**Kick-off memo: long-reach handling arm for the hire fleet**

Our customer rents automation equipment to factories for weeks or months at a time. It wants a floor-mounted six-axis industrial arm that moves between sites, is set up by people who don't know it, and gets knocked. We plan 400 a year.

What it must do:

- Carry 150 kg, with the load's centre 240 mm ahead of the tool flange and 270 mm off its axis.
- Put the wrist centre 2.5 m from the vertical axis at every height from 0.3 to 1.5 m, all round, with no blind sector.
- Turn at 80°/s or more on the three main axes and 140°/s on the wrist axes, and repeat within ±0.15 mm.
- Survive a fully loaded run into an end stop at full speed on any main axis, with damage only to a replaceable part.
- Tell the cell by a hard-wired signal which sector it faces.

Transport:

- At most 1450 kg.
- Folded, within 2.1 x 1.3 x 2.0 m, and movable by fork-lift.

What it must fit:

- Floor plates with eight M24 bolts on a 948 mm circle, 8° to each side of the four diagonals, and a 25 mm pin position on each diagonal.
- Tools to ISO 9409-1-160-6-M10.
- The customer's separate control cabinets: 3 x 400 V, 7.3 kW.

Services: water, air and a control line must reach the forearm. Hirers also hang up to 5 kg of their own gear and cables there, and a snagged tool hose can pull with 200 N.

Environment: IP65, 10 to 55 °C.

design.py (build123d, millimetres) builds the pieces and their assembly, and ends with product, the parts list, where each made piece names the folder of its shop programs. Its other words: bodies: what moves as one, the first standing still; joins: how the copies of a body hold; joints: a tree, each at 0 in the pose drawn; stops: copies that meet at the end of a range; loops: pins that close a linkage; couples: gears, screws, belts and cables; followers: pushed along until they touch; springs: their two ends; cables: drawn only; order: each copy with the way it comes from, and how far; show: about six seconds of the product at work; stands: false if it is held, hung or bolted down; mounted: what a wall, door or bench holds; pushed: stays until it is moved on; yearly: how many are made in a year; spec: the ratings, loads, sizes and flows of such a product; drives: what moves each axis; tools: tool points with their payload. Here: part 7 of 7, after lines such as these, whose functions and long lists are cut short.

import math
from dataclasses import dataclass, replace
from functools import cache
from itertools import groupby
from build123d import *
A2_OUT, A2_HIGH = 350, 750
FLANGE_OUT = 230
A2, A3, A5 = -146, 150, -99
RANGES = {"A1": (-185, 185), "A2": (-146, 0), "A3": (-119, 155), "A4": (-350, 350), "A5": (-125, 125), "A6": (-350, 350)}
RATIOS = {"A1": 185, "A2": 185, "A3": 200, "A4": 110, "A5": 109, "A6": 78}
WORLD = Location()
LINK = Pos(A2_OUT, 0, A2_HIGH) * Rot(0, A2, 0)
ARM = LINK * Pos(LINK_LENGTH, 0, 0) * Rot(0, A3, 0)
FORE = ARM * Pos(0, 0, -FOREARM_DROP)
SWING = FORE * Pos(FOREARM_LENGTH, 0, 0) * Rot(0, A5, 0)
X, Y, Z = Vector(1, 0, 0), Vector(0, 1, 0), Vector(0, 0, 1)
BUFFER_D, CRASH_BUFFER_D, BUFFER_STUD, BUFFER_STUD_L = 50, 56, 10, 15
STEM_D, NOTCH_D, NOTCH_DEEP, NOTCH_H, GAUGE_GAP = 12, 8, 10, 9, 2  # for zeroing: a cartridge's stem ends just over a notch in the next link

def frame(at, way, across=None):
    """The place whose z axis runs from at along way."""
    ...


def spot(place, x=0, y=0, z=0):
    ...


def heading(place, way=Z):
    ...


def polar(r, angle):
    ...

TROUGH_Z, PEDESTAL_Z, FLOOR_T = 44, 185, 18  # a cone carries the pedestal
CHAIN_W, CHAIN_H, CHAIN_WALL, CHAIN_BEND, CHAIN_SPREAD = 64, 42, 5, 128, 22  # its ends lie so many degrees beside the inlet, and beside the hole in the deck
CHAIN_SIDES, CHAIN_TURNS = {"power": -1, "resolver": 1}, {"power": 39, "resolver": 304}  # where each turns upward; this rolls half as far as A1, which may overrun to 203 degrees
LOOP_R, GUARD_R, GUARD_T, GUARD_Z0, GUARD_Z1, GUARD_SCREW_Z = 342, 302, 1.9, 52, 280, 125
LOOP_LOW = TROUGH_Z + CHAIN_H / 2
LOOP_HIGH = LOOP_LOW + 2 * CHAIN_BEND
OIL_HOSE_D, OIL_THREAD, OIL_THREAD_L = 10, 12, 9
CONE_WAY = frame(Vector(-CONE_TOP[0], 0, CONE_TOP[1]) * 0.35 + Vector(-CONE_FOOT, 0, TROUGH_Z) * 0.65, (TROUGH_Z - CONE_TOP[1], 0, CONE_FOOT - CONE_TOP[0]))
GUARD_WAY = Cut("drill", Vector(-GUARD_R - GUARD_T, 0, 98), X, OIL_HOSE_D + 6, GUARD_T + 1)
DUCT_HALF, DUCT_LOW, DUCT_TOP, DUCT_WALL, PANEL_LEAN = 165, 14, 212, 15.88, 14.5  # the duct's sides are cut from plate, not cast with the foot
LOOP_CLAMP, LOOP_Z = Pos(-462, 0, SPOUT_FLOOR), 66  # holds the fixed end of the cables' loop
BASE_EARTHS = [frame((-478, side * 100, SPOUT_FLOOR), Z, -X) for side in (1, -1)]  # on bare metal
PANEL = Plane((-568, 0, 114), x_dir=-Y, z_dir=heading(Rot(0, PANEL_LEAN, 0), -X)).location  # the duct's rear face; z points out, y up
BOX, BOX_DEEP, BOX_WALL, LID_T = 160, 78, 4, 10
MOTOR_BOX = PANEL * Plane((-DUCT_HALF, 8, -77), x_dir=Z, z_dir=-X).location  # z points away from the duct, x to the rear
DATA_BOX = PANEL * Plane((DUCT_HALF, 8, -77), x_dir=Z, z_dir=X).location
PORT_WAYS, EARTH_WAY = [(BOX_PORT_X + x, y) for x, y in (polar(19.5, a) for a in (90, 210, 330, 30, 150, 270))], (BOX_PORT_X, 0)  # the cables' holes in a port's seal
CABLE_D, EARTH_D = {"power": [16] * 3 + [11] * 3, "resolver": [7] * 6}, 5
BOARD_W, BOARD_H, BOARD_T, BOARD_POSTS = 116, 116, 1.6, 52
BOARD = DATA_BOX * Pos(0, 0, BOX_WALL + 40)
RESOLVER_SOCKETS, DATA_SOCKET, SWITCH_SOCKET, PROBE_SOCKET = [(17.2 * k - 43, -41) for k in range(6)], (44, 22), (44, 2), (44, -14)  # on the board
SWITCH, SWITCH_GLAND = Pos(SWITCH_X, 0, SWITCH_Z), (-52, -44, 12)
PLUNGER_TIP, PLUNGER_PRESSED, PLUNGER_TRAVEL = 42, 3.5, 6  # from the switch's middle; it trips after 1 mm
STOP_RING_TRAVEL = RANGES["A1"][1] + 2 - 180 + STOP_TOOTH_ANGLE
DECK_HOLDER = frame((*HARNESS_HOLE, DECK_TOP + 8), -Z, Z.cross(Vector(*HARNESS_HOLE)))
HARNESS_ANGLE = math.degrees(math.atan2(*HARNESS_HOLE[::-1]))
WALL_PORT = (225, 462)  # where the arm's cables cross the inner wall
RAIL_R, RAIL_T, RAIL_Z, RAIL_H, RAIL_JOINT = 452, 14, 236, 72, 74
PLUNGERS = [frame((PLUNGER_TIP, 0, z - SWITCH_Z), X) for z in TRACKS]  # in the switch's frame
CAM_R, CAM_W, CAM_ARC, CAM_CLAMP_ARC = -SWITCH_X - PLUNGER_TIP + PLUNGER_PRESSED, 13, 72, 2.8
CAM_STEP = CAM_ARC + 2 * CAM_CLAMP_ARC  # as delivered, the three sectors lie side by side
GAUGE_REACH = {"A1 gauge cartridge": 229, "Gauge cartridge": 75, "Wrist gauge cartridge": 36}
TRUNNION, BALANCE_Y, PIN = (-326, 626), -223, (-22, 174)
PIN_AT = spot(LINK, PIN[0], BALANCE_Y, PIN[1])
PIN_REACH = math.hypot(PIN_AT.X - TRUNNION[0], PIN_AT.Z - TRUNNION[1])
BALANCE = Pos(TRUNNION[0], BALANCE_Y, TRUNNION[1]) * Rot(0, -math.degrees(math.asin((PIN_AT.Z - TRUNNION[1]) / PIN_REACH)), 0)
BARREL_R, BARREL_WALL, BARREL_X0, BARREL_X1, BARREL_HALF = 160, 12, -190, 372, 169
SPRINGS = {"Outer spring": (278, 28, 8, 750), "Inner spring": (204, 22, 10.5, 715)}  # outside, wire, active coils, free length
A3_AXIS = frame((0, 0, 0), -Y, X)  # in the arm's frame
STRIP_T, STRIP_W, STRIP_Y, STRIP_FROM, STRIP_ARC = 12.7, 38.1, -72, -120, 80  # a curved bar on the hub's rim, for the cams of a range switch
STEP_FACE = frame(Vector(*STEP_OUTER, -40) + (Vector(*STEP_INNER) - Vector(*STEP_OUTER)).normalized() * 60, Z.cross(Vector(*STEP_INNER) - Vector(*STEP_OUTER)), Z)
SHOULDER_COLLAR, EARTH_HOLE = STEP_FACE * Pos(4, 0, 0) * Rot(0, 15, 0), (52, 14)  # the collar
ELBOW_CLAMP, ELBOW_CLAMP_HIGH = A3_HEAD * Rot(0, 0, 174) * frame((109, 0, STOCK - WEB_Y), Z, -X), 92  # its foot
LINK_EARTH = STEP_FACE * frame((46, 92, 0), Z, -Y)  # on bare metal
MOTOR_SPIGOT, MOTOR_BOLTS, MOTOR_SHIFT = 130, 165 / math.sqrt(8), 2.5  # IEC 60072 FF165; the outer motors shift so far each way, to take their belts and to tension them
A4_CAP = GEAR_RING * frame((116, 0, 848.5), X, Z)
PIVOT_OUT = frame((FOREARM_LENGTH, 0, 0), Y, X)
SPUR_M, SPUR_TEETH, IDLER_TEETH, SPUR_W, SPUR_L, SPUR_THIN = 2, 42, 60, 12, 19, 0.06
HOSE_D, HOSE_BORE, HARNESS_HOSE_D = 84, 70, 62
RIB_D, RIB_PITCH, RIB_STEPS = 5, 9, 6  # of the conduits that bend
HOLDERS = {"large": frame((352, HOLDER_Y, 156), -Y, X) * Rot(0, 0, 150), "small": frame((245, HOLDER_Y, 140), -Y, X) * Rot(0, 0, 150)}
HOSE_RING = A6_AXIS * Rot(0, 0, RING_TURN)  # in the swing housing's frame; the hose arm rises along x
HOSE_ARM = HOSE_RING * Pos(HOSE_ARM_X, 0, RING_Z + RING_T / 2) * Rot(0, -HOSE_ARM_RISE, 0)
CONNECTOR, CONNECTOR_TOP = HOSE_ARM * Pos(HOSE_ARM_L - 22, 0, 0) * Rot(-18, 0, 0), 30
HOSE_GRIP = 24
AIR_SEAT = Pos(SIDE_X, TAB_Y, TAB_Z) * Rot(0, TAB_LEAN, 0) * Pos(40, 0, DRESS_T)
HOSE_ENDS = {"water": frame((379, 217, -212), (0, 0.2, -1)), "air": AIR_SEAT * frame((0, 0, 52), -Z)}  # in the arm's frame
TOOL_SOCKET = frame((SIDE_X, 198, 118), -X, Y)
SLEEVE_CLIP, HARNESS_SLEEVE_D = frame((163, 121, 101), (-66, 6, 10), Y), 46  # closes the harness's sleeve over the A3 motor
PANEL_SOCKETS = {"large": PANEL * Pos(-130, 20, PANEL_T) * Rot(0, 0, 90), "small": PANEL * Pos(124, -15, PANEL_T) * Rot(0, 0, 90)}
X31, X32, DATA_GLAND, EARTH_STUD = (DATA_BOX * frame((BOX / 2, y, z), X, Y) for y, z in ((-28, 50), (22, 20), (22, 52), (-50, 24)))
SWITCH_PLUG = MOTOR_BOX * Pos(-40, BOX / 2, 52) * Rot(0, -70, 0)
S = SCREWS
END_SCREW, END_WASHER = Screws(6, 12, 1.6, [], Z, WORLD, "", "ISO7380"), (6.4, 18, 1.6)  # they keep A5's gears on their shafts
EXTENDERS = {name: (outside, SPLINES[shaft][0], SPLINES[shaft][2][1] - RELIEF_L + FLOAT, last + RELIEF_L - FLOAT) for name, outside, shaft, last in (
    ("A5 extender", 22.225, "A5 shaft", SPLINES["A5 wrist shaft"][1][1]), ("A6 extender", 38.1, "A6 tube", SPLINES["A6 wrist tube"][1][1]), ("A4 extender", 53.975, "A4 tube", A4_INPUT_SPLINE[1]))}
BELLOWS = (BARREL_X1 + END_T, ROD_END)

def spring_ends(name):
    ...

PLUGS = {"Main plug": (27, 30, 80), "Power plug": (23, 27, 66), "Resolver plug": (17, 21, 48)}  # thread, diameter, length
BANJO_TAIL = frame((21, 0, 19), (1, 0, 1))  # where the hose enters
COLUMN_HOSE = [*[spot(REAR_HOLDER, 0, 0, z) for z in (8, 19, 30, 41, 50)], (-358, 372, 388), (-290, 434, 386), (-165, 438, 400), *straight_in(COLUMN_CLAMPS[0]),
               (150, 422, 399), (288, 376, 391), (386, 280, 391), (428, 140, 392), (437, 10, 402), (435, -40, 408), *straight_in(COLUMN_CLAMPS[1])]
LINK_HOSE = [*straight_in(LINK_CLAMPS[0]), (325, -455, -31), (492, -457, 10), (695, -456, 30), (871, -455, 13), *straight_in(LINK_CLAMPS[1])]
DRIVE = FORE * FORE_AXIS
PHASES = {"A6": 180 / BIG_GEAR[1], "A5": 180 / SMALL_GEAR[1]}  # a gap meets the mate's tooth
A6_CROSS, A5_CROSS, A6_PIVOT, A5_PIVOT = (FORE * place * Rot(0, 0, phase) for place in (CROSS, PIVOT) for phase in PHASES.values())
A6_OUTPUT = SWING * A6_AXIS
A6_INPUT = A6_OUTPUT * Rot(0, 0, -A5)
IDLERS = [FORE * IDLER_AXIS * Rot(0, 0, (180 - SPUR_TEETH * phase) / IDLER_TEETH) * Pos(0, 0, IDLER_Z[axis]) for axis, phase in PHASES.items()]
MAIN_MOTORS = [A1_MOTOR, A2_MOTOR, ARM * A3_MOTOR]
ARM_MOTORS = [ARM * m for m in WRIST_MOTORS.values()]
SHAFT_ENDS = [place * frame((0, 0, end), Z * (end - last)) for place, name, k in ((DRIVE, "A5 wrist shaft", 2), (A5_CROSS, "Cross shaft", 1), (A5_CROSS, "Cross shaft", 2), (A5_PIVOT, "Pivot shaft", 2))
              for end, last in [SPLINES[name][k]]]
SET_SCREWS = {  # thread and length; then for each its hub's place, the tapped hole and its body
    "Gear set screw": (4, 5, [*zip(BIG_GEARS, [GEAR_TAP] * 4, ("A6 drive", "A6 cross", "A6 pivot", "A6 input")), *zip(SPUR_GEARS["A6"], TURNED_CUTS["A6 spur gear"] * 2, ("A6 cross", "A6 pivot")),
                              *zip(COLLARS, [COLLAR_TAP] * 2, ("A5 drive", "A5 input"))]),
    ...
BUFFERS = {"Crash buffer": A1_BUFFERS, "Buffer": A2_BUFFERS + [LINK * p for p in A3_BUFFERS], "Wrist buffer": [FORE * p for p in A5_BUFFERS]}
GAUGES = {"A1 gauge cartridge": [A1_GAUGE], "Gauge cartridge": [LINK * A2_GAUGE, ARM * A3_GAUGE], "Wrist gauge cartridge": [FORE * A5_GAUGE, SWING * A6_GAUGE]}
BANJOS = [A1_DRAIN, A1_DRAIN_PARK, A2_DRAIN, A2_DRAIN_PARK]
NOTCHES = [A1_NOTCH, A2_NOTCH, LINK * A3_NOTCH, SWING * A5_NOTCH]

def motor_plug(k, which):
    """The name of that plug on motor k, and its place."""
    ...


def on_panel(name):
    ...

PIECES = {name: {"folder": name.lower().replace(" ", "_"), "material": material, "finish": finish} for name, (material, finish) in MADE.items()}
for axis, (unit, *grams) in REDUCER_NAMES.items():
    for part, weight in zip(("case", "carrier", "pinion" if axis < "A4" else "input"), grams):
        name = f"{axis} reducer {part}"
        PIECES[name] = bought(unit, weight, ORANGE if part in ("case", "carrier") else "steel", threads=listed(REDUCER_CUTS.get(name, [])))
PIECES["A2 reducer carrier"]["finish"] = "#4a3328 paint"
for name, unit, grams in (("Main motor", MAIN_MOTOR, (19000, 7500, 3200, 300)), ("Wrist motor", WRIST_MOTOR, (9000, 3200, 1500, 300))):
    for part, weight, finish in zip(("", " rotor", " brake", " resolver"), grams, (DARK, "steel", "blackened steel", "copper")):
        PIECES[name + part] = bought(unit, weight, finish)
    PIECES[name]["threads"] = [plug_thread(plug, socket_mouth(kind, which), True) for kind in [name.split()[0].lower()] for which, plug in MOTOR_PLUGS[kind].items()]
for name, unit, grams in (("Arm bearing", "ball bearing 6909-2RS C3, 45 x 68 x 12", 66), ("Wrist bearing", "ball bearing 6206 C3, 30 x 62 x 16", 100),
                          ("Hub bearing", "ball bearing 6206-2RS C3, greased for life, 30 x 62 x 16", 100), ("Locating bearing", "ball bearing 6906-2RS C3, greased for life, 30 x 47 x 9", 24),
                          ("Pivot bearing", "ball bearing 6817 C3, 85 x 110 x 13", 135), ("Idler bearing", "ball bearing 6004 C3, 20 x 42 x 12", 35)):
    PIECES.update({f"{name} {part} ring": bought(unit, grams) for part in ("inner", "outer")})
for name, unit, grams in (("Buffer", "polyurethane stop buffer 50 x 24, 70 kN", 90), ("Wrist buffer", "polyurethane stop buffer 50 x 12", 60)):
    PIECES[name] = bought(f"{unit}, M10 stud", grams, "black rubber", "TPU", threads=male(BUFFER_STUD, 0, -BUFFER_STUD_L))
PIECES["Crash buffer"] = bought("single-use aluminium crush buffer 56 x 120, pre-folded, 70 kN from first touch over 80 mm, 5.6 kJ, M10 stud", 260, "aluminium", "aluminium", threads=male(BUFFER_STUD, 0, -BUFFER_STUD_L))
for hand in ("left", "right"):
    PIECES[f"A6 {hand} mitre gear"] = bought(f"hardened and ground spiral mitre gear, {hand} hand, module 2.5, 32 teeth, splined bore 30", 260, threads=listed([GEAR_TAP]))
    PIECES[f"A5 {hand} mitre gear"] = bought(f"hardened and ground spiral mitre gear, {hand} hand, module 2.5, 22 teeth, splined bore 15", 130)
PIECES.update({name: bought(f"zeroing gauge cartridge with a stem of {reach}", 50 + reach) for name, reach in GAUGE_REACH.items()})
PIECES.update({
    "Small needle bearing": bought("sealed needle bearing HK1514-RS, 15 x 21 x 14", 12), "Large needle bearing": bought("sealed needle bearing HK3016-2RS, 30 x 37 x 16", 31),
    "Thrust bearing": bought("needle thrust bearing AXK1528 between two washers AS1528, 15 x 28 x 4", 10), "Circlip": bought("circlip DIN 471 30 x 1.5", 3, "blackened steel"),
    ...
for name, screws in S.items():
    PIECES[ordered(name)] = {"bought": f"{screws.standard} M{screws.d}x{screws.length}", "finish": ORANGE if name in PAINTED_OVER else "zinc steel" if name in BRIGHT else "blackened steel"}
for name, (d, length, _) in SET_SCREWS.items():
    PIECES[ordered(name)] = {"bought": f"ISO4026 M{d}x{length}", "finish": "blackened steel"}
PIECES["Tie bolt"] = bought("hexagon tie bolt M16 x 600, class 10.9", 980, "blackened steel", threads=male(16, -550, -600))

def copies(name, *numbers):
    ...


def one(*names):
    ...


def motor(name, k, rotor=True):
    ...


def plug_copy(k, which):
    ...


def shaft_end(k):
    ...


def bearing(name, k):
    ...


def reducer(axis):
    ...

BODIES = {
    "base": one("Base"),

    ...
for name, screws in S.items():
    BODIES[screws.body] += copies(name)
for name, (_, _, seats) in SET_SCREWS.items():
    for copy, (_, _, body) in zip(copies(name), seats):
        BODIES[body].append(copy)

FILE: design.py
PRESSED = {  # a piece, and what is pressed onto it or into it
    "Base-1": one("A1 stop pin"), "A1 stop block-1": one("Stop dowel"), "Column-1": one("Trunnion pin", "Wall grommet", "Cheek dowel", "Cheek diamond pin"),
    "Bearing cheek-1": ["Trunnion pin-2", "Cheek cap-1"], "Balance barrel-1": copies("Trunnion bush", 1, 2), "Balance front end-1": one("Guide sleeve"), "Guide sleeve-1": copies("Guide bush", 1, 2),
    "Motor box-1": one("Power port seal"), "Data box-1": one("Signal port seal"), "Arm-1": one("Arm plug"),
    "Wrist motor rotor-1": ["A4 motor pulley-1"], "Wrist motor rotor-3": ["A6 motor pulley-1"],
    "A4 tube-1": copies("Arm bearing inner ring", 1, 2) + copies("Large needle bearing", 1, 2), "A6 tube-1": copies("Small needle bearing", 1, 2),
    "A6 wrist tube-1": copies("Hub bearing inner ring", 1, 2) + copies("Small needle bearing", 3, 4),
    **{tube: copies("Wrist bearing inner ring", k, k + 1) + copies("Small needle bearing", k + 4, k + 5) for tube, k in (("Cross tube-1", 1), ("Cross tube-2", 3))},
    "A4 output hub-1": one("Hub seal"), "Wrist fork-1": one("Idler axle"), "Swing housing-1": one("Pivot bearing outer ring", "Pivot seal"),
    **{f"Idler gear-{k}": [f"Idler bearing outer ring-{k}"] for k in (1, 2)}, "A6 reducer carrier-1": one("Flange dowel"),
}
JOINS = [[inner, outer, "press"] for outer, pressed in PRESSED.items() for inner in pressed] + [
    *[[plug, "Connector panel-1", "snap"] for plug in ["Large blanking plug-1", *copies("Blanking plug", 1, 2, 3, 4)]],
    # each notch pin is turned to its gauge in the zeroing jig, and bonded
    *[[f"Notch pin-{k}", link, "glue"] for k, link in enumerate(one("Base", "Column", "Link arm", "A5 reducer case"), 1)],
    ["Hose arm-1", "Hose ring-1", "weld"],  # MAG, along both sides of the tube
    *[[f"Ring lug-{k}", "Hose ring-1" if k < 3 else "Ring half-1", "weld"] for k in (1, 2, 3, 4)],  # MAG: a fillet of 8 under the ring, and a butt weld 4 deep on top
    ["Shelf arm-1", "Shelf-1", "weld"], ["Shelf plate-1", "Shelf-1", "weld"], ["Shelf foot-1", "Shelf plate-1", "weld"],
    ["Tube connector-1", "Hose arm-1", "clamp"], ["Switch plug-1", "Motor box-1", "rests"],
    ["Bellows-1", "Piston rod-1", "clamp"], *[[f"Circlip-{k}", tube, "snap"] for k, tube in enumerate(one("A6 tube", "A6 tube", "A6 wrist tube"), 1)], ["Rating plate-1", "Column-1", "glue"],
    # the clamps' ribs, which catch in the conduits' grooves
    *[[f"Conduit clamp-{k}", "Column conduit-1" if k < 3 else "Link conduit-1", "clamp"] for k in (1, 2, 3, 4)], ["Conduit holder-1", "Column conduit-1", "clamp"]]


def hinge(name, on, moves, place, pose=None, **more):
    limits = {"range": [end - pose for end in RANGES[name]]} if pose is not None else {}
    return {"name": name, "type": "hinge", "on": on, "moves": moves, "at": tuple(place.position), "axis": tuple(heading(place)), **limits, **more}


DEAD_CENTRE = math.hypot(A2_OUT - TRUNNION[0], A2_HIGH - TRUNNION[1]) - math.hypot(*PIN)
FULL_STROKE = math.hypot(A2_OUT + PIN[0] - TRUNNION[0], A2_HIGH + PIN[1] - TRUNNION[1])
UNFOLDED = {"A3": -A3}
JOINTS = [
    hinge("A1", "base", "column", Pos(0, 0, 250), 0), hinge("A2", "column", "link arm", frame((A2_OUT, -100, A2_HIGH), Y), A2, after=UNFOLDED), hinge("A3", "link arm", "arm", ARM * frame((0, -125, 0), Y), A3),
    hinge("A4", "arm", "fork", DRIVE * Pos(0, 0, 900), 0, after=UNFOLDED), hinge("A5", "fork", "swing", FORE * PIVOT_OUT, A5), hinge("A6", "swing", "flange", A6_OUTPUT * Pos(0, 0, 170), 0),
    hinge("A1 rotor", "column", "A1 rotor", MAIN_MOTORS[0]), hinge("A2 rotor", "column", "A2 rotor", MAIN_MOTORS[1]), hinge("A3 rotor", "arm", "A3 rotor", MAIN_MOTORS[2]),
    hinge("A4 rotor", "arm", "A4 rotor", ARM_MOTORS[0]), hinge("A6 rotor", "arm", "A6 rotor", ARM_MOTORS[2]), hinge("A4 drive", "arm", "A4 drive", DRIVE),
    hinge("A5 drive", "fork", "A5 drive", DRIVE * Pos(0, 0, 1000)), hinge("A6 drive", "fork", "A6 drive", DRIVE * Pos(0, 0, 1000)),
    hinge("A5 cross", "fork", "A5 cross", A5_CROSS * Pos(0, 0, 80)), hinge("A6 cross", "fork", "A6 cross", A6_CROSS * Pos(0, 0, 80)),
    hinge("A5 input", "fork", "A5 input", A5_PIVOT), hinge("A6 pivot", "fork", "A6 pivot", A6_PIVOT * Pos(0, 0, 80)), hinge("A6 input", "swing", "A6 input", A6_INPUT * Pos(0, 0, 80)),
    *[hinge(f"{axis} idler", "fork", f"{axis} idler", place * Pos(0, 0, SPUR_W / 2)) for axis, place in zip(PHASES, IDLERS)],
    hinge("stop ring", "base", "stop ring", Pos(0, 0, PEDESTAL_Z), range=[-STOP_RING_TRAVEL, STOP_RING_TRAVEL]),
    *[{"name": f"plunger {k}", "type": "slide", "on": "base", "moves": f"plunger {k}", "at": tuple(spot(SWITCH * PLUNGERS[k - 1], 0, 0, -15)), "axis": tuple(X), "range": [-PLUNGER_TRAVEL, 0]} for k in (1, 2, 3)],
    hinge("trunnion", "column", "cylinder", BALANCE * frame((0, 0, 0), Y)),
    {"name": "stroke", "type": "slide", "on": "cylinder", "moves": "rod", "at": tuple(spot(BALANCE, BARREL_X1)), "axis": tuple(heading(BALANCE, X)), "range": [DEAD_CENTRE - PIN_REACH - 1, FULL_STROKE - PIN_REACH + 1]},
]


def geared(follows, axis, output):
    return {"follows": follows, "drive": axis, "ratio": -RATIOS[axis], "between": [reducer(axis)[2], f"{axis} reducer {output}-1"], "unit": True}


def spur_train(axis, k, last):
    """From the gear on the last shaft, through idler k, to the cross shaft."""
    return [{"follows": f"{axis} idler", "drive": last, "ratio": -SPUR_TEETH / IDLER_TEETH, "between": [f"Idler gear-{k}", f"{axis} spur gear-2"]},
            {"follows": f"{axis} cross", "drive": f"{axis} idler", "ratio": -IDLER_TEETH / SPUR_TEETH, "between": [f"{axis} spur gear-1", f"Idler gear-{k}"]}]


COUPLES = [
    geared("A1 rotor", "A1", "carrier"), geared("A2 rotor", "A2", "case"), geared("A3 rotor", "A3", "carrier"),
    geared("A4 drive", "A4", "carrier"), geared("A5 input", "A5", "case"), geared("A6 input", "A6", "carrier"),
    {"follows": "A4 rotor", "drive": "A4 drive", "between": one("A4 motor pulley", "A4 tube pulley"), "belt": "Arm belt-1"},
    *spur_train("A5", 2, "A5 input"),
    {"follows": "A5 drive", "drive": "A5 cross", "ratio": 1, "between": one("A5 left mitre gear", "A5 right mitre gear")},
    {"follows": "A6 pivot", "drive": "A6 input", "ratio": -1, "between": ["A6 left mitre gear-2", "A6 right mitre gear-2"]},
    *spur_train("A6", 1, "A6 pivot"),
    {"follows": "A6 drive", "drive": "A6 cross", "ratio": 1, "between": one("A6 left mitre gear", "A6 right mitre gear")},
    {"follows": "A6 rotor", "drive": "A6 drive", "between": one("A6 motor pulley", "A6 tube pulley"), "belt": "Arm belt-2"},
]


REDUCER_TORQUES = {"A1": (4900, 12250), "A2": (7000, 17500), "A3": (4410, 11025), "A4": (1250, 3125), "A5": (1000, 2500), "A6": (600, 1500)}  # rated, and at speeding up


def drive(axis, name, k, standstill, peak, speed, **more):
    """Torques at the joint: the motor's, times the ratio, less a sixth for losses; or what the reducer bears, if that is less."""
    rated, peak = (min(round(motor * RATIOS[axis] / 1.2, -1), most) for motor, most in zip((standstill, peak), REDUCER_TORQUES[axis]))
    return {"joint": axis, "by": [f"{name}-{k}", f"{name} rotor-{k}"], "rated": rated, "peak": peak, "speed": speed, "brake": True, **more}


DRIVES = [drive("A1", "Main motor", 1, 32, 75, 95), drive("A2", "Main motor", 2, 32, 75, 95), drive("A3", "Main motor", 3, 32, 75, 90),
          drive("A4", "Wrist motor", 1, 12, 30, 160), drive("A5", "Wrist motor", 2, 12, 30, 165, **{"with": "A4"}), drive("A6", "Wrist motor", 3, 12, 30, 230, **{"with": "A5"})]

# ---------------------------------------------------------------- order of assembly


def put(pieces, way, travel=200):
    return {"put": pieces, "from": tuple(way), "travel": travel}


def screwed(name, *numbers):
    screws = S[name]
    ways = [heading(screws.link, -w) for _, w in screws.seats()]
    if isinstance(screws.way, list):
        return [put([c for c, w in zip(copies(name), ways) if (w - way).length < 1e-6], way, screws.length + 5) for k, way in enumerate(ways) if all((way - w).length > 1e-6 for w in ways[:k])]
    return [put(copies(name, *numbers), ways[0], screws.length + 5)]


def locked(name, *numbers):
    seats = SET_SCREWS[name][2]
    return [put(copies(name, k), heading(seats[k - 1][0], -seats[k - 1][1].way), seats[k - 1][1].depth + 2) for k in numbers]


def buffers(name, *numbers):
    return [put(copies(name, k), heading(BUFFERS[name][k - 1]), BUFFER_STUD_L + 3) for k in numbers]


def notched(k):
    return put(copies("Notch pin", k), heading(NOTCHES[k - 1]), NOTCH_DEEP + 2)


def gauged(axis, name, k):
    return [put(copies(name, k), heading(GAUGES[name][k - 1]), GAUGE_REACH[name] + 2), *screwed(f"{axis} gauge screw")]


def coupled(*numbers):
    return [put(copies("Oil hose coupling", k), heading(BANJOS[k - 1]), OIL_THREAD_L + 3) for k in numbers]


def capped(k):
    """Washer and screw on a shaft's end."""
    return [put([piece], heading(SHAFT_ENDS[k - 1]), END_SCREW.length + 2) for piece in shaft_end(k)]


def group(name, *steps):
    return {"group": name, "steps": [step for part in steps for step in (part if isinstance(part, list) else [part])]}


def first(*pieces):
    return {"put": list(pieces)}


FRONT, AHEAD, REAR = heading(FORE, X), heading(BALANCE, X), heading(PANEL)
UP, OUT = heading(ARM), heading(SWING, X)


def cartridge(name, k, gear, *shaft):
    """A cross tube in its sleeve, with the shaft that runs inside it."""
    return group(name, first(f"Cross tube-{k}"), put([f"Small needle bearing-{2 * k + 3}"], Y, 30), put([f"Small needle bearing-{2 * k + 4}"], -Y, 30),
                 put([f"Mitre shim-{k + 1}"], Y, 30), put([gear], Y, 40), locked("Gear set screw", k + 1), put(bearing("Wrist bearing", 2 * k - 1), -Y, 80), put([f"Cross spacer-{k}"], -Y, 60),
                 group(f"{name} sleeve", first(f"Bearing sleeve-{k}"), put([f"Sleeve O-ring-{k}"], Y, 60)), put([f"@{name} sleeve"], -Y, 100), put(bearing("Wrist bearing", 2 * k), -Y, 50),
                 put([f"A6 spur gear-{k}"], -Y, 30), locked("Gear set screw", k + 4), group(f"{name} shaft", *shaft), put([f"@{name} shaft"], Y, 160), put([f"Small thrust washer-{2 * k}"], -Y, 30))


def slid_in(pieces, angle):
    """Along the grooves of a cam rail, from its end."""
    return {**put(pieces, Vector(*polar(1, RAIL_JOINT + angle / 2)), 50), "turn": {"at": (0, 0, 0), "axis": (0, 0, 1), "angle": angle}}


def plugged(*numbers):
    return [put([plug_copy(k, which)], heading(motor_plug(k, which)[1]), 20) for k in numbers for which in CABLE_D]


def moved(pieces, *moves):
    return {"put": pieces, "path": [tuple(move) for move in moves]}


ORDER = group(
    # the column hangs upside down in a turning stand while the base is screwed to it
    "robot", first("Column-1"), put(reducer("A1"), -Z, 300), screwed("A1 case screw"),
    group("stop", first("A1 stop block-1"), put(one("Stop dowel"), Z, 40), buffers("Crash buffer", 1, 2)), put(["@stop"], -Z), screwed("A1 stop screw"),
    put(copies("Chain bracket", 3, 4), -Z), screwed("Chain head screw"), put(one("A1 oil filler"), Z, 400),
    moved(["Conduit holder-3"], Z * 45, X * 60, Z * 400), screwed("Deck holder screw"), put(one("Wall grommet"), -Y, 40), buffers("Buffer", 1, 2), notched(2), put(one("Cheek dowel", "Cheek diamond pin"), Z, 30),
    group("base", first("Base-1"), put(one("A1 stop pin"), Z, 70), group("stop ring", first("A1 stop ring-1"), put(["Striker pad-1"], Z, 30), screwed("Striker screw"), put(["Striker pad-2"], -Z, 60), put(copies("Striker nut", 1, 2), -Z, 30)),
          put(["@stop ring"], Z, 70), notched(1), put(one("Loop guard"), Z, 260), screwed("Guard screw"), put(copies("Chain bracket", 1, 2), Z, 120), screwed("Chain foot screw"), coupled(2),
          put(one("Loop clamp"), Z, 100), screwed("Loop clamp screw"), put(copies("Earth lug", 1, 2), Z, 100), screwed("Base earth screw")), put(["@base"], -Z, 400), screwed("A1 carrier screw"), coupled(1),
    put(["Base drum-1"], Y, 500), put(["Base drum-2"], -Y, 500), screwed("Drum screw"),
    group("A1 motor", first(*motor("Main motor", 1)), plugged(1)), put(["@A1 motor"], Z, 600), screwed("A1 motor screw"),
    group("rear rail", first("Cam rail-1"), slid_in(copies("Cam clamp", 1), -6), slid_in(copies("Cam clamp", 3), -CAM_STEP - 6), slid_in(copies("A1 cam strip", 3), -CAM_STEP - 2),
          slid_in(copies("Cam clamp", 6), -9), locked("Cam set screw", 1, 3, 6)),
    group("front rail", first("Cam rail-2"), slid_in(copies("Cam clamp", 4), CAM_ARC + 6), slid_in(copies("A1 cam strip", 1), CAM_ARC + 2), slid_in(copies("Cam clamp", 5), CAM_STEP + CAM_ARC + 6),
          slid_in(copies("A1 cam strip", 2), CAM_STEP + CAM_ARC + 2), slid_in(copies("Cam clamp", 2), CAM_STEP + 2), locked("Cam set screw", 2, 4, 5)),
    [put([rail], Vector(*polar(1, RAIL_JOINT + 90 + 180 * k)), 500) for k, rail in enumerate(("@rear rail", "@front rail"))], screwed("Rail screw"),
    put(one("Rear cover"), Vector(-1, 1, 1)), screwed("Rear cover screw"), screwed("Cover side screw"), put(["Conduit holder-1"], Y), screwed("Rear holder screw"), put(copies("Clamp foot", 1, 2), Z, 100), screwed("Clamp foot screw"),
    moved(one("Column conduit"), Y * 31, (400, 400, 150)), put(copies("Conduit clamp", 1, 2), Z, 100), screwed("Column clamp screw"), put(one("Harness clamp"), Z, 20), screwed("Harness clamp screw"),
    put(one("Crest plate"), Z, 30), screwed("Crest plate screw"), screwed("Column plug screw"), put(one("Rating plate") + copies("Thread plug", 1, 2, 3), Y, 20), gauged("A1", "A1 gauge cartridge", 1),
    group("link arm", first("Link arm-1"), put(reducer("A2"), Y), screwed("A2 case screw"), screwed("Link plug screw"), buffers("Buffer", 3, 4), notched(3), gauged("A2", "Gauge cartridge", 1),
          put(one("A2 cam strip"), heading(LINK * A3_AXIS, Vector(*polar(1, STRIP_FROM + STRIP_ARC / 2))), 30), screwed("Cam strip screw"),
          put(["Earth lug-3", "Shoulder holder-1"], heading(LINK * STEP_FACE), 20), screwed("Link earth screw"), screwed("Shoulder holder screw"), put(one("Pin spacer"), -Y, 220)), put(["@link arm"], -Y, 500), screwed("A2 carrier screw"), coupled(3, 4), put(one("A2 oil filler"), Y),
    group("A2 motor", first(*motor("Main motor", 2)), plugged(2)), put(["@A2 motor"], Y, 400), screwed("A2 motor screw"),
    group("counterbalance", first("Guide sleeve-1"), put(["Guide bush-1"], -AHEAD, 40), put(["Guide bush-2"], AHEAD, 40), put(one("Spring seat"), AHEAD, 70), put(one("Balance front end"), AHEAD, 50),
          put(one("Balance barrel"), -AHEAD, 300), put(one("Outer spring"), -AHEAD, 600), put(one("Inner spring"), -AHEAD, 600),
          group("piston", first("Piston rod-1"), put(one("Piston"), -AHEAD), screwed("Piston screw")), put(["@piston"], -AHEAD, 800), put(one("Balance rear end"), -AHEAD), screwed("Tie bolt"),
          put(one("Balance end plate"), -AHEAD), screwed("End plate screw"), put(one("Bellows"), AHEAD), put(one("Rod end", "Rod end ring"), AHEAD, 70), put(["Trunnion bush-1"], Y, 40), put(["Trunnion bush-2"], -Y, 40)),
    # a press closes the springs while the tie bolts are set, and a spacer round the rod holds the eye out until its pin is in
    put(["@counterbalance"], -AHEAD, 800), moved(["Trunnion pin-1"], Y * 64, X * 70, Z * 300), put(one("Bearing cheek"), Z, 300), moved(copies("Cheek screw"), -Z * 118, -Y * 200), put(["Trunnion pin-2"], -Y), put(one("Cheek cap"), -Y, 30),
    put(one("Link pin"), -Y, 250), screwed("Pin screw"),
    group("arm", first("Arm-1"),
          group("shafts", first("A6 tube-1"), put(one("A5 shaft"), FRONT, 1000), put(["Small needle bearing-1"], -FRONT), put(["Small needle bearing-2"], FRONT), put(one("A4 tube"), FRONT, 900),
                put(["Large needle bearing-1"], -FRONT), put(["Large needle bearing-2"], FRONT), put(["Circlip-1"], -FRONT), put(bearing("Arm bearing", 1), -FRONT), put(one("A4 tube pulley"), -FRONT), locked("Pulley set screw", 1),
                put(bearing("Locating bearing", 1), -FRONT), put(["Circlip-2"], -FRONT), put(one("Bearing retainer"), -FRONT), screwed("Retainer screw"), put(one("A6 tube pulley"), -FRONT), locked("Pulley set screw", 2)),
          put(["@shafts"], -FRONT, 1000), put(bearing("Arm bearing", 2), FRONT),
          # The middle motor's seat is still open: through it each belt is hung on its tube pulley and held open, and its tension is measured once its motor has been slid outward.
          [step for axis, k, side in (("A4", 1, 1), ("A6", 3, -1)) for step in (
              {"put": [f"Arm belt-{1 + (side < 0)}"], "in_place": "threaded"}, group(f"{axis} pulley", first(f"{axis} motor pulley-1"), put(motor("Wrist motor", k), -FRONT)),
              moved([f"@{axis} pulley"], UP * -side * MOTOR_SHIFT, -FRONT * 200), *screwed("Wrist motor screw", *range(4 * k - 3, 4 * k + 1)))],
          put(motor("Wrist motor", 2), -FRONT), screwed("Wrist motor screw", 5, 6, 7, 8), put(reducer("A3"), -Y, 300), screwed("A3 case screw"), put(motor("Main motor", 3), Y), screwed("A3 motor screw"), plugged(3, 4, 5, 6),
          put(one("Arm plug"), Y, 30), gauged("A3", "Gauge cartridge", 2), screwed("Extension stud"), [put(one(name), FRONT) for name in EXTENDERS]),
    put(["@arm"], Y, 400), screwed("A3 inner cluster screw"), screwed("A3 outer cluster screw"), put(one("Elbow clamp"), -Y), screwed("Elbow clamp screw"),
    group("wrist", first("Wrist fork-1"), buffers("Wrist buffer", 1, 2), locked("Oil plug", 1), put(one("Idler axle"), -Y, 100),
          group("A5 unit", first(*reducer("A5")), notched(4)), moved(["@A5 unit"], -Y * 28, FRONT * 300), put(one("Cheek flange"), Y), screwed("Cheek flange screw"), screwed("A5 carrier screw"),
          group("swing", first("Swing housing-1"), locked("Oil plug", 2, 3), put(bearing("Pivot bearing", 1), -Y, 40), put(one("Pivot seal"), -Y, 20),
                group("A6 unit", first(*reducer("A6")), put(["Mitre shim-4"], -OUT), put(["A6 right mitre gear-2"], -OUT), locked("Gear set screw", 4), put(one("Flange dowel"), OUT, 20)), put(["@A6 unit"], OUT), screwed("A6 case screw"),
                put(one("Tool flange"), OUT), screwed("Tool flange screw"), gauged("A6", "Wrist gauge cartridge", 2)),
          moved(["@swing"], -Y * 3.5, OUT * 300), screwed("A5 case screw"),
          [moved(copies("A5 back screw", k), -Y * 56, -FRONT * 15, -OUT * 250) for k in range(1, 6)],  # A5 is swung to bring each under the driver
          put(one("Round cover"), Y), screwed("Round cover screw"),
          cartridge("pivot", 2, "A6 left mitre gear-2", first("Pivot shaft-1"), put(["Set collar-2"], Y, 130), locked("Gear set screw", 8), put(["Small thrust washer-3"], -Y, 130)), put(["@pivot"], -Y, 300),
          cartridge("cross", 1, "A6 right mitre gear-1", first("Cross shaft-1"), put(["Small mitre shim-3"], Y, 40), put(one("A5 right mitre gear"), Y, 40), put(["Small mitre shim-4"], Y, 20), capped(2),
                    put(["Thrust bearing-2"], -Y, 130)), put(["@cross"], -Y), screwed("Sleeve screw"),
          [step for k in (1, 2) for step in (group(f"idler {k}", first(f"Idler gear-{k}"), put(bearing("Idler bearing", k), -Y, 20)), put([f"@idler {k}"], -Y, 60), put(one(("Idler spacer", "Idler washer")[k - 1]), -Y, 40))],
          screwed("Idler screw"), put(copies("A5 spur gear", 1, 2), -Y, 40), capped(3), capped(4),
          group("hub", first("A6 wrist tube-1"), put(one("A5 wrist shaft"), FRONT, 500), put(["Small needle bearing-3"], -FRONT, 60), put(["Small needle bearing-4"], FRONT, 50), put(bearing("Hub bearing", 2), -FRONT, 370),
                put(one("Hub spacer"), -FRONT, 340), put(one("A4 output hub"), -FRONT, 380), put(bearing("Hub bearing", 1), -FRONT, 320), put(["Circlip-3"], -FRONT, 300), put(one("Hub seal"), FRONT, 60), put(one("Hub O-ring"), FRONT, 90),
                put(["Mitre shim-1"], FRONT, 60), put(one("A6 left mitre gear"), FRONT, 50), locked("Gear set screw", 1), put(["Thrust bearing-1"], FRONT, 40),
                put(["Small mitre shim-1"], FRONT, 40), put(one("A5 left mitre gear"), FRONT, 40), put(["Small mitre shim-2"], FRONT, 20), capped(1),
                put(["Small thrust washer-1"], -FRONT, 50), put(["Set collar-1"], -FRONT, 50), locked("Gear set screw", 7)),
          put(["@hub"], -FRONT), screwed("Fork screw"),
          group("A4 unit", first(*reducer("A4")), put(one("A4 gear ring"), -FRONT, 160), put(one("Wrist input ring"), -FRONT, 100), put(one("Extension"), -FRONT), screwed("Wrist ring screw"),
                [put([piece], heading(FORE * A4_CAP), 40) for piece in one("Gauge O-ring", "A4 gauge cartridge", "A4 gauge cap")], screwed("A4 cap screw")),
          put(["@A4 unit"], -FRONT, 400), put(copies("Hub bolt"), -FRONT, 440),  # with a long driver, through the extension
          put(one("Gear cover seal"), -Y, 40), put(one("Gear cover"), -Y), screwed("Gear cover screw"), screwed("Gear cover plug"), gauged("A5", "Wrist gauge cartridge", 1)),
    # the brakes are lifted, so that each extender can turn until its spline finds the wrist's
    put(["@wrist"], FRONT, 450), [moved(copies(name, k), FRONT * lift, heading(DRIVE, Vector(*polar(60, 10 + 20 * (k - 1))))) for name, lift in (("Extension washer", 13.5), ("Extension nut", 11.5)) for k in range(1, 19)],
    group("motor side", first("Duct side-1"), put(one("Motor box"), Y), screwed("Motor box screw"), put(one("Power port seal"), Y, 100), put(one("Motor socket X30"), REAR, 50), screwed("Motor socket screw"),
          put(["Box lid-1"], Y), screwed("Motor box lid screw")), put(["@motor side"], -X, 300),
    group("data side", first("Duct side-2"), put(one("Data box"), -Y), screwed("Data box screw"), put(one("Signal port seal"), -Y, 100), put(one("Data socket X31", "Probe socket X32", "Cable gland", "Earth stud"), REAR, 50),
          put(one("Resolver board"), -Y), screwed("Board screw"), put(["Box lid-2"], -Y), screwed("Data box lid screw")), put(["@data side"], -X, 300), screwed("Duct side screw"),
    group("panel", first("Connector panel-1"), put(one("Panel socket", "Plugged socket"), REAR, 50), put(copies("Panel socket screw"), REAR, 100), put(["Large blanking plug-1"] + copies("Blanking plug", 1, 2, 3, 4), REAR, 30),
          put(copies("Media coupling", 1, 2), REAR, 50), put(copies("Coupling nut", 1, 2), -REAR, 30)),
    put(["@panel"], REAR), screwed("Panel screw"),
    group("switch", first("Duct lid-1"), put(one("A1 limit switch", "A1 limit switch socket") + copies("A1 limit switch plunger", 1, 2, 3), Z), put(one("Switch guard"), -X, 100), screwed("Switch screw"),
          screwed("Switch guard screw"), put(one("Switch post"), Z, 30), screwed("Post screw")),
    moved(["@switch"], -X * 15, Z * 8, -X * 200), screwed("Duct lid screw"), put(one("Switch plug"), Y, 100),
    put(one("Link conduit"), -Y), put(copies("Conduit clamp", 3, 4), -Y), screwed("Link clamp screw"),
    group("holders", first("Holder bracket-1"), put(["Conduit holder-2", "Harness holder-1"], -Y), screwed("Arm holder screw")), put(["@holders"], UP), screwed("Holder bracket screw"),
    group("shelf", first("Shelf-1"), put(one("Shelf arm"), UP, 20), put(one("Shelf plate"), -UP, 20), put(one("Shelf foot"), -UP, 20)), put(["@shelf"], Y), screwed("Shelf screw"),
    put(one("Side bracket"), Y), screwed("Side bracket screw"), put(one("Tool socket"), -FRONT, 30), screwed("Tool socket screw"),
    put(one("Sleeve clip"), UP), put(one("Hose tray"), UP), screwed("Tray screw"), put(copies("Rail spacer", 1, 2), UP), put(one("Top rail"), UP), screwed("Top rail screw"), screwed("Rail spacer screw"),
    group("hose arm", first("Hose ring-1"), put(copies("Ring lug", 1, 2), -OUT, 20), put(one("Hose arm"), OUT)), put(["@hose arm"], heading(SWING * HOSE_RING, X)),
    group("ring half", first("Ring half-1"), put(copies("Ring lug", 3, 4), -OUT, 20)), put(["@ring half"], heading(SWING * HOSE_RING, -X)),
    screwed("Hose ring screw"), put(copies("Hose ring nut", 1, 2), heading(SWING * HOSE_RING, X), 15),
    put(one("Tube connector"), heading(SWING * HOSE_ARM, X), 60), screwed("Connector screw"), put(one("Hose plate"), heading(SWING * CONNECTOR)), screwed("Hose plate screw"),
    put(one("Air coupling"), heading(ARM * AIR_SEAT), 20), put(one("Water coupling"), Y),
)["steps"]

# ---------------------------------------------------------------- cables


def around(r, z, *angles):
    return [Vector(*polar(r, a), z) for a in angles]


def way(body, place, *points, along=None):
    """Points of a route; along: the way that it must run at them."""
    return [(body, spot(place, *p), along and heading(place, along)) for p in points]


def headings(route):
    runs = [(b[1] - a[1]).normalized() for a, b in zip(route, route[1:])]
    return [along or (a + b).normalized() for (_, _, along), a, b in zip(route, runs[:1] + runs, runs + runs[-1:])]


def beside(route, aside, above=0, side=None):
    """A lane in the bundle that runs along route; side: the way across it at its start, if that isn't level."""
    side, lane = side or Z.cross(headings(route)[0]), []
    for (body, p, along), ahead in zip(route, headings(route)):
        side = (side - ahead * side.dot(ahead)).normalized()
        lane.append((body, p + side * aside + ahead.cross(side) * above, along))
    return lane


def cable(d, finish, route, start=None, end=None):
    ways = headings(route)
    ways = [start or ways[0], *ways[1:-1], end or ways[-1]]
    return {"d": d, "finish": finish, "through": [[body, [round(v, 1) for v in p], [round(v, 3) for v in w]] for (body, p, _), w in zip(route, ways)]}


def eased(route, step):
    """The same route in short steps; a span between two bodies stays whole."""
    ways, fine = headings(route), []
    for (body, a, _), (other, b, _), u, v in zip(route, route[1:], ways, ways[1:]):
        chord = (b - a).length
        span, count = Edge.make_bezier(a, a + u * chord / 3, b - v * chord / 3, b), max(round(chord / step), 1) if body == other else 1
        fine += [(body, span.position_at(k / count), span.tangent_at(k / count)) for k in range(count)]
    return fine + [(*route[-1][:2], ways[-1])]


def ribbed(d, route, start=None, end=None):
    """A corrugated conduit that bends: its core, and its ribs as a spiral round it. The span that takes up a joint's turn is drawn plain"""
    route = [(*route[0][:2], start or route[0][2]), *route[1:-1], (*route[-1][:2], end or route[-1][2])]
    lengths = [cable(d - RIB_D, "black plastic", eased(route, 50))]
    for _, run in groupby(eased(route, RIB_PITCH / RIB_STEPS), key=lambda point: point[0]):
        spiral, side = [], Vector(1, 2, 3)
        for k, (body, p, ahead) in enumerate(run):
            side = (side - ahead * side.dot(ahead)).normalized()
            u, v = polar((d - RIB_D) / 2, 360 * k / RIB_STEPS)
            spiral.append((body, p + side * u + ahead.cross(side) * v, None))
        if len(spiral) > RIB_STEPS:
            lengths.append(cable(RIB_D, "black plastic", spiral))
    return lengths


def through_port(box, hole):
    return way("base", box, (*hole, BOX_WALL + 3), (*hole, -DUCT_WALL - 2), along=-Z)


def chain_way(which):
    """From the bracket in the trough, up through the bend, to the bracket under the deck."""
    side, turn = CHAIN_SIDES[which], CHAIN_TURNS[which]
    foot, head = 180 + side * CHAIN_SPREAD, HARNESS_ANGLE + side * CHAIN_SPREAD
    bend = [around(LOOP_R, LOOP_LOW + CHAIN_BEND - up, turn + side * math.degrees(out / LOOP_R))[0] for up, out in (polar(CHAIN_BEND, a) for a in range(0, 181, 30))]
    lower, upper = around(LOOP_R, LOOP_LOW, *[foot + (turn - foot) * k / 6 for k in range(6)]), around(LOOP_R, LOOP_HIGH, *[head + (turn - head) * k / 6 for k in range(5, -1, -1)])
    return way("base", WORLD, *lower, *bend[:4]) + way("column", WORLD, *bend[4:], *upper)


def in_chain(which, aside, above):
    """A lane from the base's inlet through that chain."""
    y = -21 * CHAIN_SIDES[which]
    return beside(way("base", WORLD, (-478, y, LOOP_Z), (-448, y, LOOP_Z), along=X) + way("base", WORLD, (-372, 2.6 * y, LOOP_Z)) + chain_way(which), aside, above)


def from_deck(route, aside, above):
    return beside(DECK + route, aside, above, X)


# A1 rolls the two chains in the base's trough; A2 and A3 bend the harness in its conduits.
# These have slack: A2's is 445 long between clamps that lie 365 apart at most, A3's 480 between clamps that lie 400 apart at most.
DECK = way("column", DECK_HOLDER, (0, 0, 34), (0, 0, 8), along=-Z)
TUB = way("column", WORLD, (-300, 130, 470), (-215, 195, 478), (-110, 224, 478), (60, 224, 478))

TO_HARNESS_CLAMP = way("column", WORLD, (170, 190, 468), (220, 110, 463)) + way("column", WORLD, (WALL_PORT[0], 20, WALL_PORT[1]), along=-Y)
A2_BEND = way("column", WORLD, *[(WALL_PORT[0], y, WALL_PORT[1]) for y in (-56, -240)], along=-Y) + way("column", WORLD, (262, -318, 472)) + way("link arm", WORLD, (340, -358, 535), (386, -356, 622)) + way("link arm", LINK * SHOULDER_COLLAR, (0, 0, 42), (0, 0, 14), along=-Z)
THROUGH_LINK = way("link arm", LINK * SHOULDER_COLLAR, (0, 0, -20), along=-Z) + way("link arm", LINK, (200, -280, -58), (600, -292, -36), (950, -300, 6), (1080, -308, 17))
A3_BEND = way("link arm", LINK * ELBOW_CLAMP, (-9, 0, ELBOW_CLAMP_HIGH), (15, 0, ELBOW_CLAMP_HIGH), along=X) + way("link arm", LINK, (1204, -338, -14)) + \
    way("arm", ARM, (66, -378, 48), (118, -366, 124), (204, -300, 150), (243, -212, 141), (245, -150, 140))
OVER_ARM = way("arm", ARM, (250, -105, 140), (276, -50, 134), (282, 20, 124), (262, 87, 114), (196, 118, 96)) + way("arm", ARM * SLEEVE_CLIP, (0, 0, 0), along=Z)
OVER_MOTOR = way("arm", ARM, (130, 124, 106), (60, 124, 128), (-20, 124, 136), (-90, 124, 122), (-132, 124, 84))
TO_ARM = TUB + TO_HARNESS_CLAMP + A2_BEND + THROUGH_LINK + A3_BEND + OVER_ARM + OVER_MOTOR
ROUTES = [[], TUB, TO_ARM, TO_ARM, TO_ARM, TO_ARM]
CHAIN_LANES = {"power": [(-17, -7), (17, -7), (0, -7), (-19, 8), (-6, 8), (7, 8)], "resolver": [(8 * k - 20, 9) for k in range(6)], "earth": (19, 8), "water": (-16, -6), "air": (2, -8), "control": (16, -10)}
LANES = {"power": [(-26, -3), (26, -3), (0, -10), (-12, -1), (12, -1), (0, 4)], "resolver": [(-24, 11), (24, 11), (-8.5, 8.5), (8.5, 8.5), (-3.7, 13.5), (3.7, 13.5)]}
TAILS = {  # from the bundle to each motor's plug
    "power": [way("column", WORLD, (-290, 125, 520), (-220, 195, 585), (-160, 215, 593)), way("column", WORLD, (140, 210, 562), (200, 200, 612)),
              way("arm", ARM, (-146, 128, 0), (-140, 140, -90), (-130, 185, -116)), way("arm", ARM, (-160, 120, 62), (-192, 108, 80)),
              way("arm", ARM, (-156, 122, 20), (-166, 114, -45)), way("arm", ARM, (-150, 140, -10), (-146, 138, -130), (-168, 116, -212))],
    "resolver": [way("column", WORLD, (-280, 140, 560), (-200, 205, 655), (-135, 218, 665)), way("column", WORLD, (140, 196, 556), (200, 214, 606), (232, 250, 622)),
                 way("arm", ARM, (-134, 150, 10), (-128, 200, -120), (-114, 268, -128)), way("arm", ARM, (-165, 122, 84), (-215, 110, 122)),
                 way("arm", ARM, (-166, 128, 20), (-200, 116, -30)), way("arm", ARM, (-160, 146, -20), (-160, 140, -130), (-205, 114, -194))],
}


def board_lead(socket, *points, end=None):
    """The cores of a cable inside the data box, from their socket on the board."""
    return cable(4, "light grey plastic", way("base", BOARD, (*socket, BOARD_T + 6)) + way("base", DATA_BOX, *points), heading(BOARD), end)


def resolver_lead(k):
    (x, y), (end_x, end_y) = RESOLVER_SOCKETS[k], PORT_WAYS[k]
    return board_lead((x, y), (x, -55, 67), (x, -69, 50), (x, -56, 34), (end_x, end_y - 13, 33), (end_x, end_y, 20), end=Y)


def motor_cable(which, k):
    name, plug = motor_plug(k + 1, which)
    if which == "power":
        lead = way("base", MOTOR_BOX, (62, (k - 2.5) * 17, 42), along=-X) + through_port(MOTOR_BOX, PORT_WAYS[k]) + way("base", WORLD, (-528, 70, 84))
    else:
        lead = way("base", DATA_BOX, (*PORT_WAYS[k], 20), along=-Z) + through_port(DATA_BOX, PORT_WAYS[k]) + way("base", WORLD, (-524, -70, 88))
    tail = TAILS[which][k] + way("column" if k < 2 else "arm", plug, (0, 0, PLUGS[name][2]), along=-Z)
    return cable(CABLE_D[which][k], "black rubber", lead + in_chain(which, *CHAIN_LANES[which][k]) + from_deck(ROUTES[k], *LANES[which][k]) + tail)


def in_lug(body, place, along=-X):
    return way(body, place, (20, 0, 3.5), along=along)


def earth_wire(*routes):
    return cable(EARTH_D, "green plastic", sum(routes, []))


def oil_hose(body, k, *points):
    """From coupling k to the next."""
    start, end = (place * BANJO_TAIL for place in BANJOS[k:k + 2])
    return cable(OIL_HOSE_D, "black rubber", way(body, start, (0, 0, -10), (0, 0, 6), along=Z) + way(body, WORLD, *points) + way(body, end, (0, 0, 6), (0, 0, -10), along=-Z))


def into(end):
    return way("arm", ARM * HOSE_ENDS[end], (0, 0, 0), (0, 0, HOSE_GRIP + 8), along=Z)


# the hose package: water, air and a control cable from the connector panel to the arm's side bracket
HOSE_A2 = way("column", WORLD, COLUMN_HOSE[-1], (428, -230, 412), (412, -356, 460)) + way("link arm", WORLD, (384, -424, 610), (338, -452, 765)) + way("link arm", LINK, LINK_HOSE[0])
HOSE_A3 = way("link arm", LINK, LINK_HOSE[-1]) + way("arm", ARM, (112, -486, -32), (112, -546, 24), (196, -622, 84), (326, -606, 114), (372, -430, 124), (356, -240, 146), spot(HOLDERS["large"], 0, 0, 8))
IN_HOSE = way("column", WORLD, (-352, 140, 446), (-376, 186, 412), *COLUMN_HOSE[:-1]) + HOSE_A2[:-1] + way("link arm", LINK, *LINK_HOSE[:-1]) + HOSE_A3 + way("arm", ARM, (350, -70, 150))
MEDIA = [("water", 18, "#2f8fd6 plastic", -1, way("arm", ARM, (336, 15, 116), (336, 100, 90), (345, 178, 40), (370, 207, -40), (388, 215, -125), (380, 216, -180)) + into("water")),
         ("air", 14, "black rubber", 1, way("arm", ARM, (370, 20, 114), (362, 100, 76), (362, 150, 20), (378, 196, -40)) + into("air"))]
CONTROL_TAIL = way("arm", ARM, (353, 16, 114), (380, 90, 92), (388, 155, 68), (368, 196, 98)) + way("arm", ARM * TOOL_SOCKET, (0, 0, -20), (0, 0, 16), along=Z)

# Supply: the cabinet's six inverters, 3 x 400 V, reach X30 (60 A a pole). Fuses and contactors are the cabinet's; its stop button cuts inverters and brakes.
# A1 to A3: 20 A, 47 A peak, each through 4 x 6 + 2 x 1 mm2 (125 C insulation) and a 50 A plug. A4 to A6: 7 A, 18 A peak, each through 4 x 2.5 + 2 x 1 mm2 and a 30 A plug.
# Each motor cable earths its motor and feeds its brake: 24 V, 1.3 A or 0.8 A, from the cabinet's brake outputs.
# Earth wires of 10 mm2 join X30's earth contact, the data box's stud and the link arm to the base; column and arm are earthed through their motors.
# X31 brings 24 V, 0.5 A and the serial line to the resolver board. From there a cable of four pairs runs to each motor: excitation, sine, cosine, and the KTY84 in its winding.
# The board reports the six temperatures, and the cabinet stops at 140 C. X32 takes the zeroing probe to the board.
# The A1 limit switch (24 V, 0.1 A) has a cable to the data box, and a socket for the lead from the panel. The panel's other socket (24 V, 10 A) serves the tool, through the hose package.
CABLES = [
    *[motor_cable(which, k) for which in CABLE_D for k in range(6)],
    *map(resolver_lead, range(6)),
    board_lead(DATA_SOCKET, (40, 8, 68), (42, -16, 64), (54, -27, 52), (BOX / 2 - 12, -28, 50), end=REAR),
    board_lead(SWITCH_SOCKET, (50, 12, 68), (61, 21, 62), (BOX / 2 - 8, 22, 52), end=REAR),
    board_lead(PROBE_SOCKET, (52, -10, 66), (66, -2, 54), (64, 10, 32), (BOX / 2 - 8, 22, 20), end=REAR),
    cable(8, "black rubber", way("base", DATA_GLAND, (0, 0, -8), (0, 0, 26), along=Z) + way("base", WORLD, (-650, -200, 138), (-674, -178, 196), (-660, -120, 240), (-608, -54, 240)) + way("base", SWITCH, SWITCH_GLAND, along=X)),
    earth_wire(way("base", MOTOR_BOX, (62, 46, 42), along=-X), way("base", MOTOR_BOX, (44, 26, 32)), through_port(MOTOR_BOX, EARTH_WAY), way("base", WORLD, (-540, 112, 84), (-528, 101, 44)), in_lug("base", BASE_EARTHS[0])),
    earth_wire(way("base", EARTH_STUD, (0, 0, -8), along=-Z), way("base", DATA_BOX, (50, -28, 28)), through_port(DATA_BOX, EARTH_WAY), way("base", WORLD, (-540, -112, 84), (-528, -101, 44)), in_lug("base", BASE_EARTHS[1])),
    earth_wire(in_lug("base", BASE_EARTHS[0], X), way("base", WORLD, (-528, 84, 40), (-514, 48, 62)), in_chain("power", *CHAIN_LANES["earth"]), from_deck(TUB + TO_HARNESS_CLAMP + A2_BEND + THROUGH_LINK[:1], -11, -12),
               way("link arm", LINK * STEP_FACE, (12, 8, -48), (38, 14, -46), (*EARTH_HOLE, -20), (*EARTH_HOLE, 6), (52, 28, 22), (48, 52, 14)), in_lug("link arm", LINK * LINK_EARTH)),
    oil_hose("base", 0, (-110, 0, 76), (-196, 0, 38), spot(CONE_WAY, 0, 0, -30), spot(CONE_WAY, 0, 0, 2), spot(WORLD, *GUARD_WAY.at), (-380, 0, 83), (-448, 0, 81), (-500, 0, 82)),
    oil_hose("column", 2, (440, 122, 628), (505, 136, 655), (540, 116, 700)),
    *[cable(CHAIN_H, "black plastic", chain_way(which)) for which in CHAIN_SIDES], cable(50, "black rubber", THROUGH_LINK[1:]),
    *ribbed(HARNESS_HOSE_D, A2_BEND), *ribbed(HARNESS_HOSE_D, A3_BEND, end=Y), *ribbed(HARNESS_SLEEVE_D, OVER_ARM[2:] + OVER_MOTOR),
    *ribbed(HOSE_D, HOSE_A2, -Y, heading(LINK, X)), *ribbed(HOSE_D, HOSE_A3, heading(LINK, X), Y),
    *[cable(d, finish, way("base", place, (0, 0, -16), (0, 0, -30)) + in_chain("resolver", *CHAIN_LANES[name]) + from_deck([], side * 12, 24) + beside(IN_HOSE, side * 10) + tail, -REAR)
      for (name, d, finish, side, tail), place in zip(MEDIA, on_panel("Media coupling"))],
    cable(10, "black rubber", way("base", PANEL_SOCKETS["large"], (0, 0, -18)) + way("base", WORLD, (-524, 104, 104), (-524, 40, 62)) + in_chain("resolver", *CHAIN_LANES["control"]) + from_deck([], 0, -25) + beside(IN_HOSE, 0, 17) + CONTROL_TAIL, -REAR),
    cable(13, "#cfcab0 plastic", way("base", PANEL_SOCKETS["small"], (63, 0, 45)) + way("base", WORLD, (-604, -100, 224), (-596, -30, 234), (-574, 87, 238), (-520, 182, 228)) + way("base", SWITCH_PLUG, (0, 17, -42), along=Z),
          heading(PANEL_SOCKETS["small"], X)),
]

product = {
    "name": "Six-axis industrial robot arm",
    "yearly": 400,
    "pieces": PIECES,
    "bodies": BODIES,
    "joins": JOINS,
    "joints": JOINTS,
    "loops": [{"between": ["rod", "link arm"], "at": tuple(PIN_AT), "axis": (0, 1, 0)}],
    "couples": COUPLES,
    "followers": [{"joint": "stop ring", "between": one("A1 stop ring") + copies("Crash buffer", 1, 2), "pushed": True},
                  *[{"joint": f"plunger {k}", "between": copies("A1 limit switch plunger", k) + copies("A1 cam strip", k) + copies("Cam clamp", k, k + 3), "toward": 1} for k in (1, 2, 3)]],
    "stops": [{"joint": "stop ring", "at": side * STOP_RING_TRAVEL, "between": one("A1 stop ring", "A1 stop pin")} for side in (-1, 1)],
    "springs": [{"copy": f"{name}-1", "from": ["rod", tuple(spot(BALANCE, rod_x))], "to": ["cylinder", tuple(spot(BALANCE, cylinder_x))]}
                for name, rod_x, cylinder_x in [*[(name, *spring_ends(name)) for name in SPRINGS], ("Bellows", *BELLOWS[::-1])]],
    "drives": DRIVES,
    "tools": [{"on": "Tool flange-1", "at": tuple(spot(SWING, FLANGE_OUT)), "payload_kg": 150}],
    "cables": CABLES,
    "order": ORDER,
    "show": [{"move": {"A2": 56, "A3": -60, "A5": 99}, "seconds": 1.4}, {"move": {"A1": -55, "A2": 96, "A3": -70, "A5": 159, "A6": 90}, "seconds": 1.4},
             {"move": {"A1": 0, "A2": 66, "A3": -85, "A4": 90, "A5": 130, "A6": 0}, "seconds": 1.2}, {"move": {"A1": 60, "A2": 100, "A3": -76, "A4": 0, "A5": 161, "A6": -180}, "seconds": 1.3},
             {"move": {"A1": 0, "A2": 0, "A3": 0, "A5": 0, "A6": 0}, "seconds": 1.7}],
    "stands": False,
    "mounted": ["Base-1"],
    "spec": {"grams": 1280000, "volts": 400, "watts": 7300, "ip": 65, "celsius": [10, 55], "mates": [["Tool flange-1", "PCD 160"]]},  # joint faces without an O-ring get a liquid gasket
}
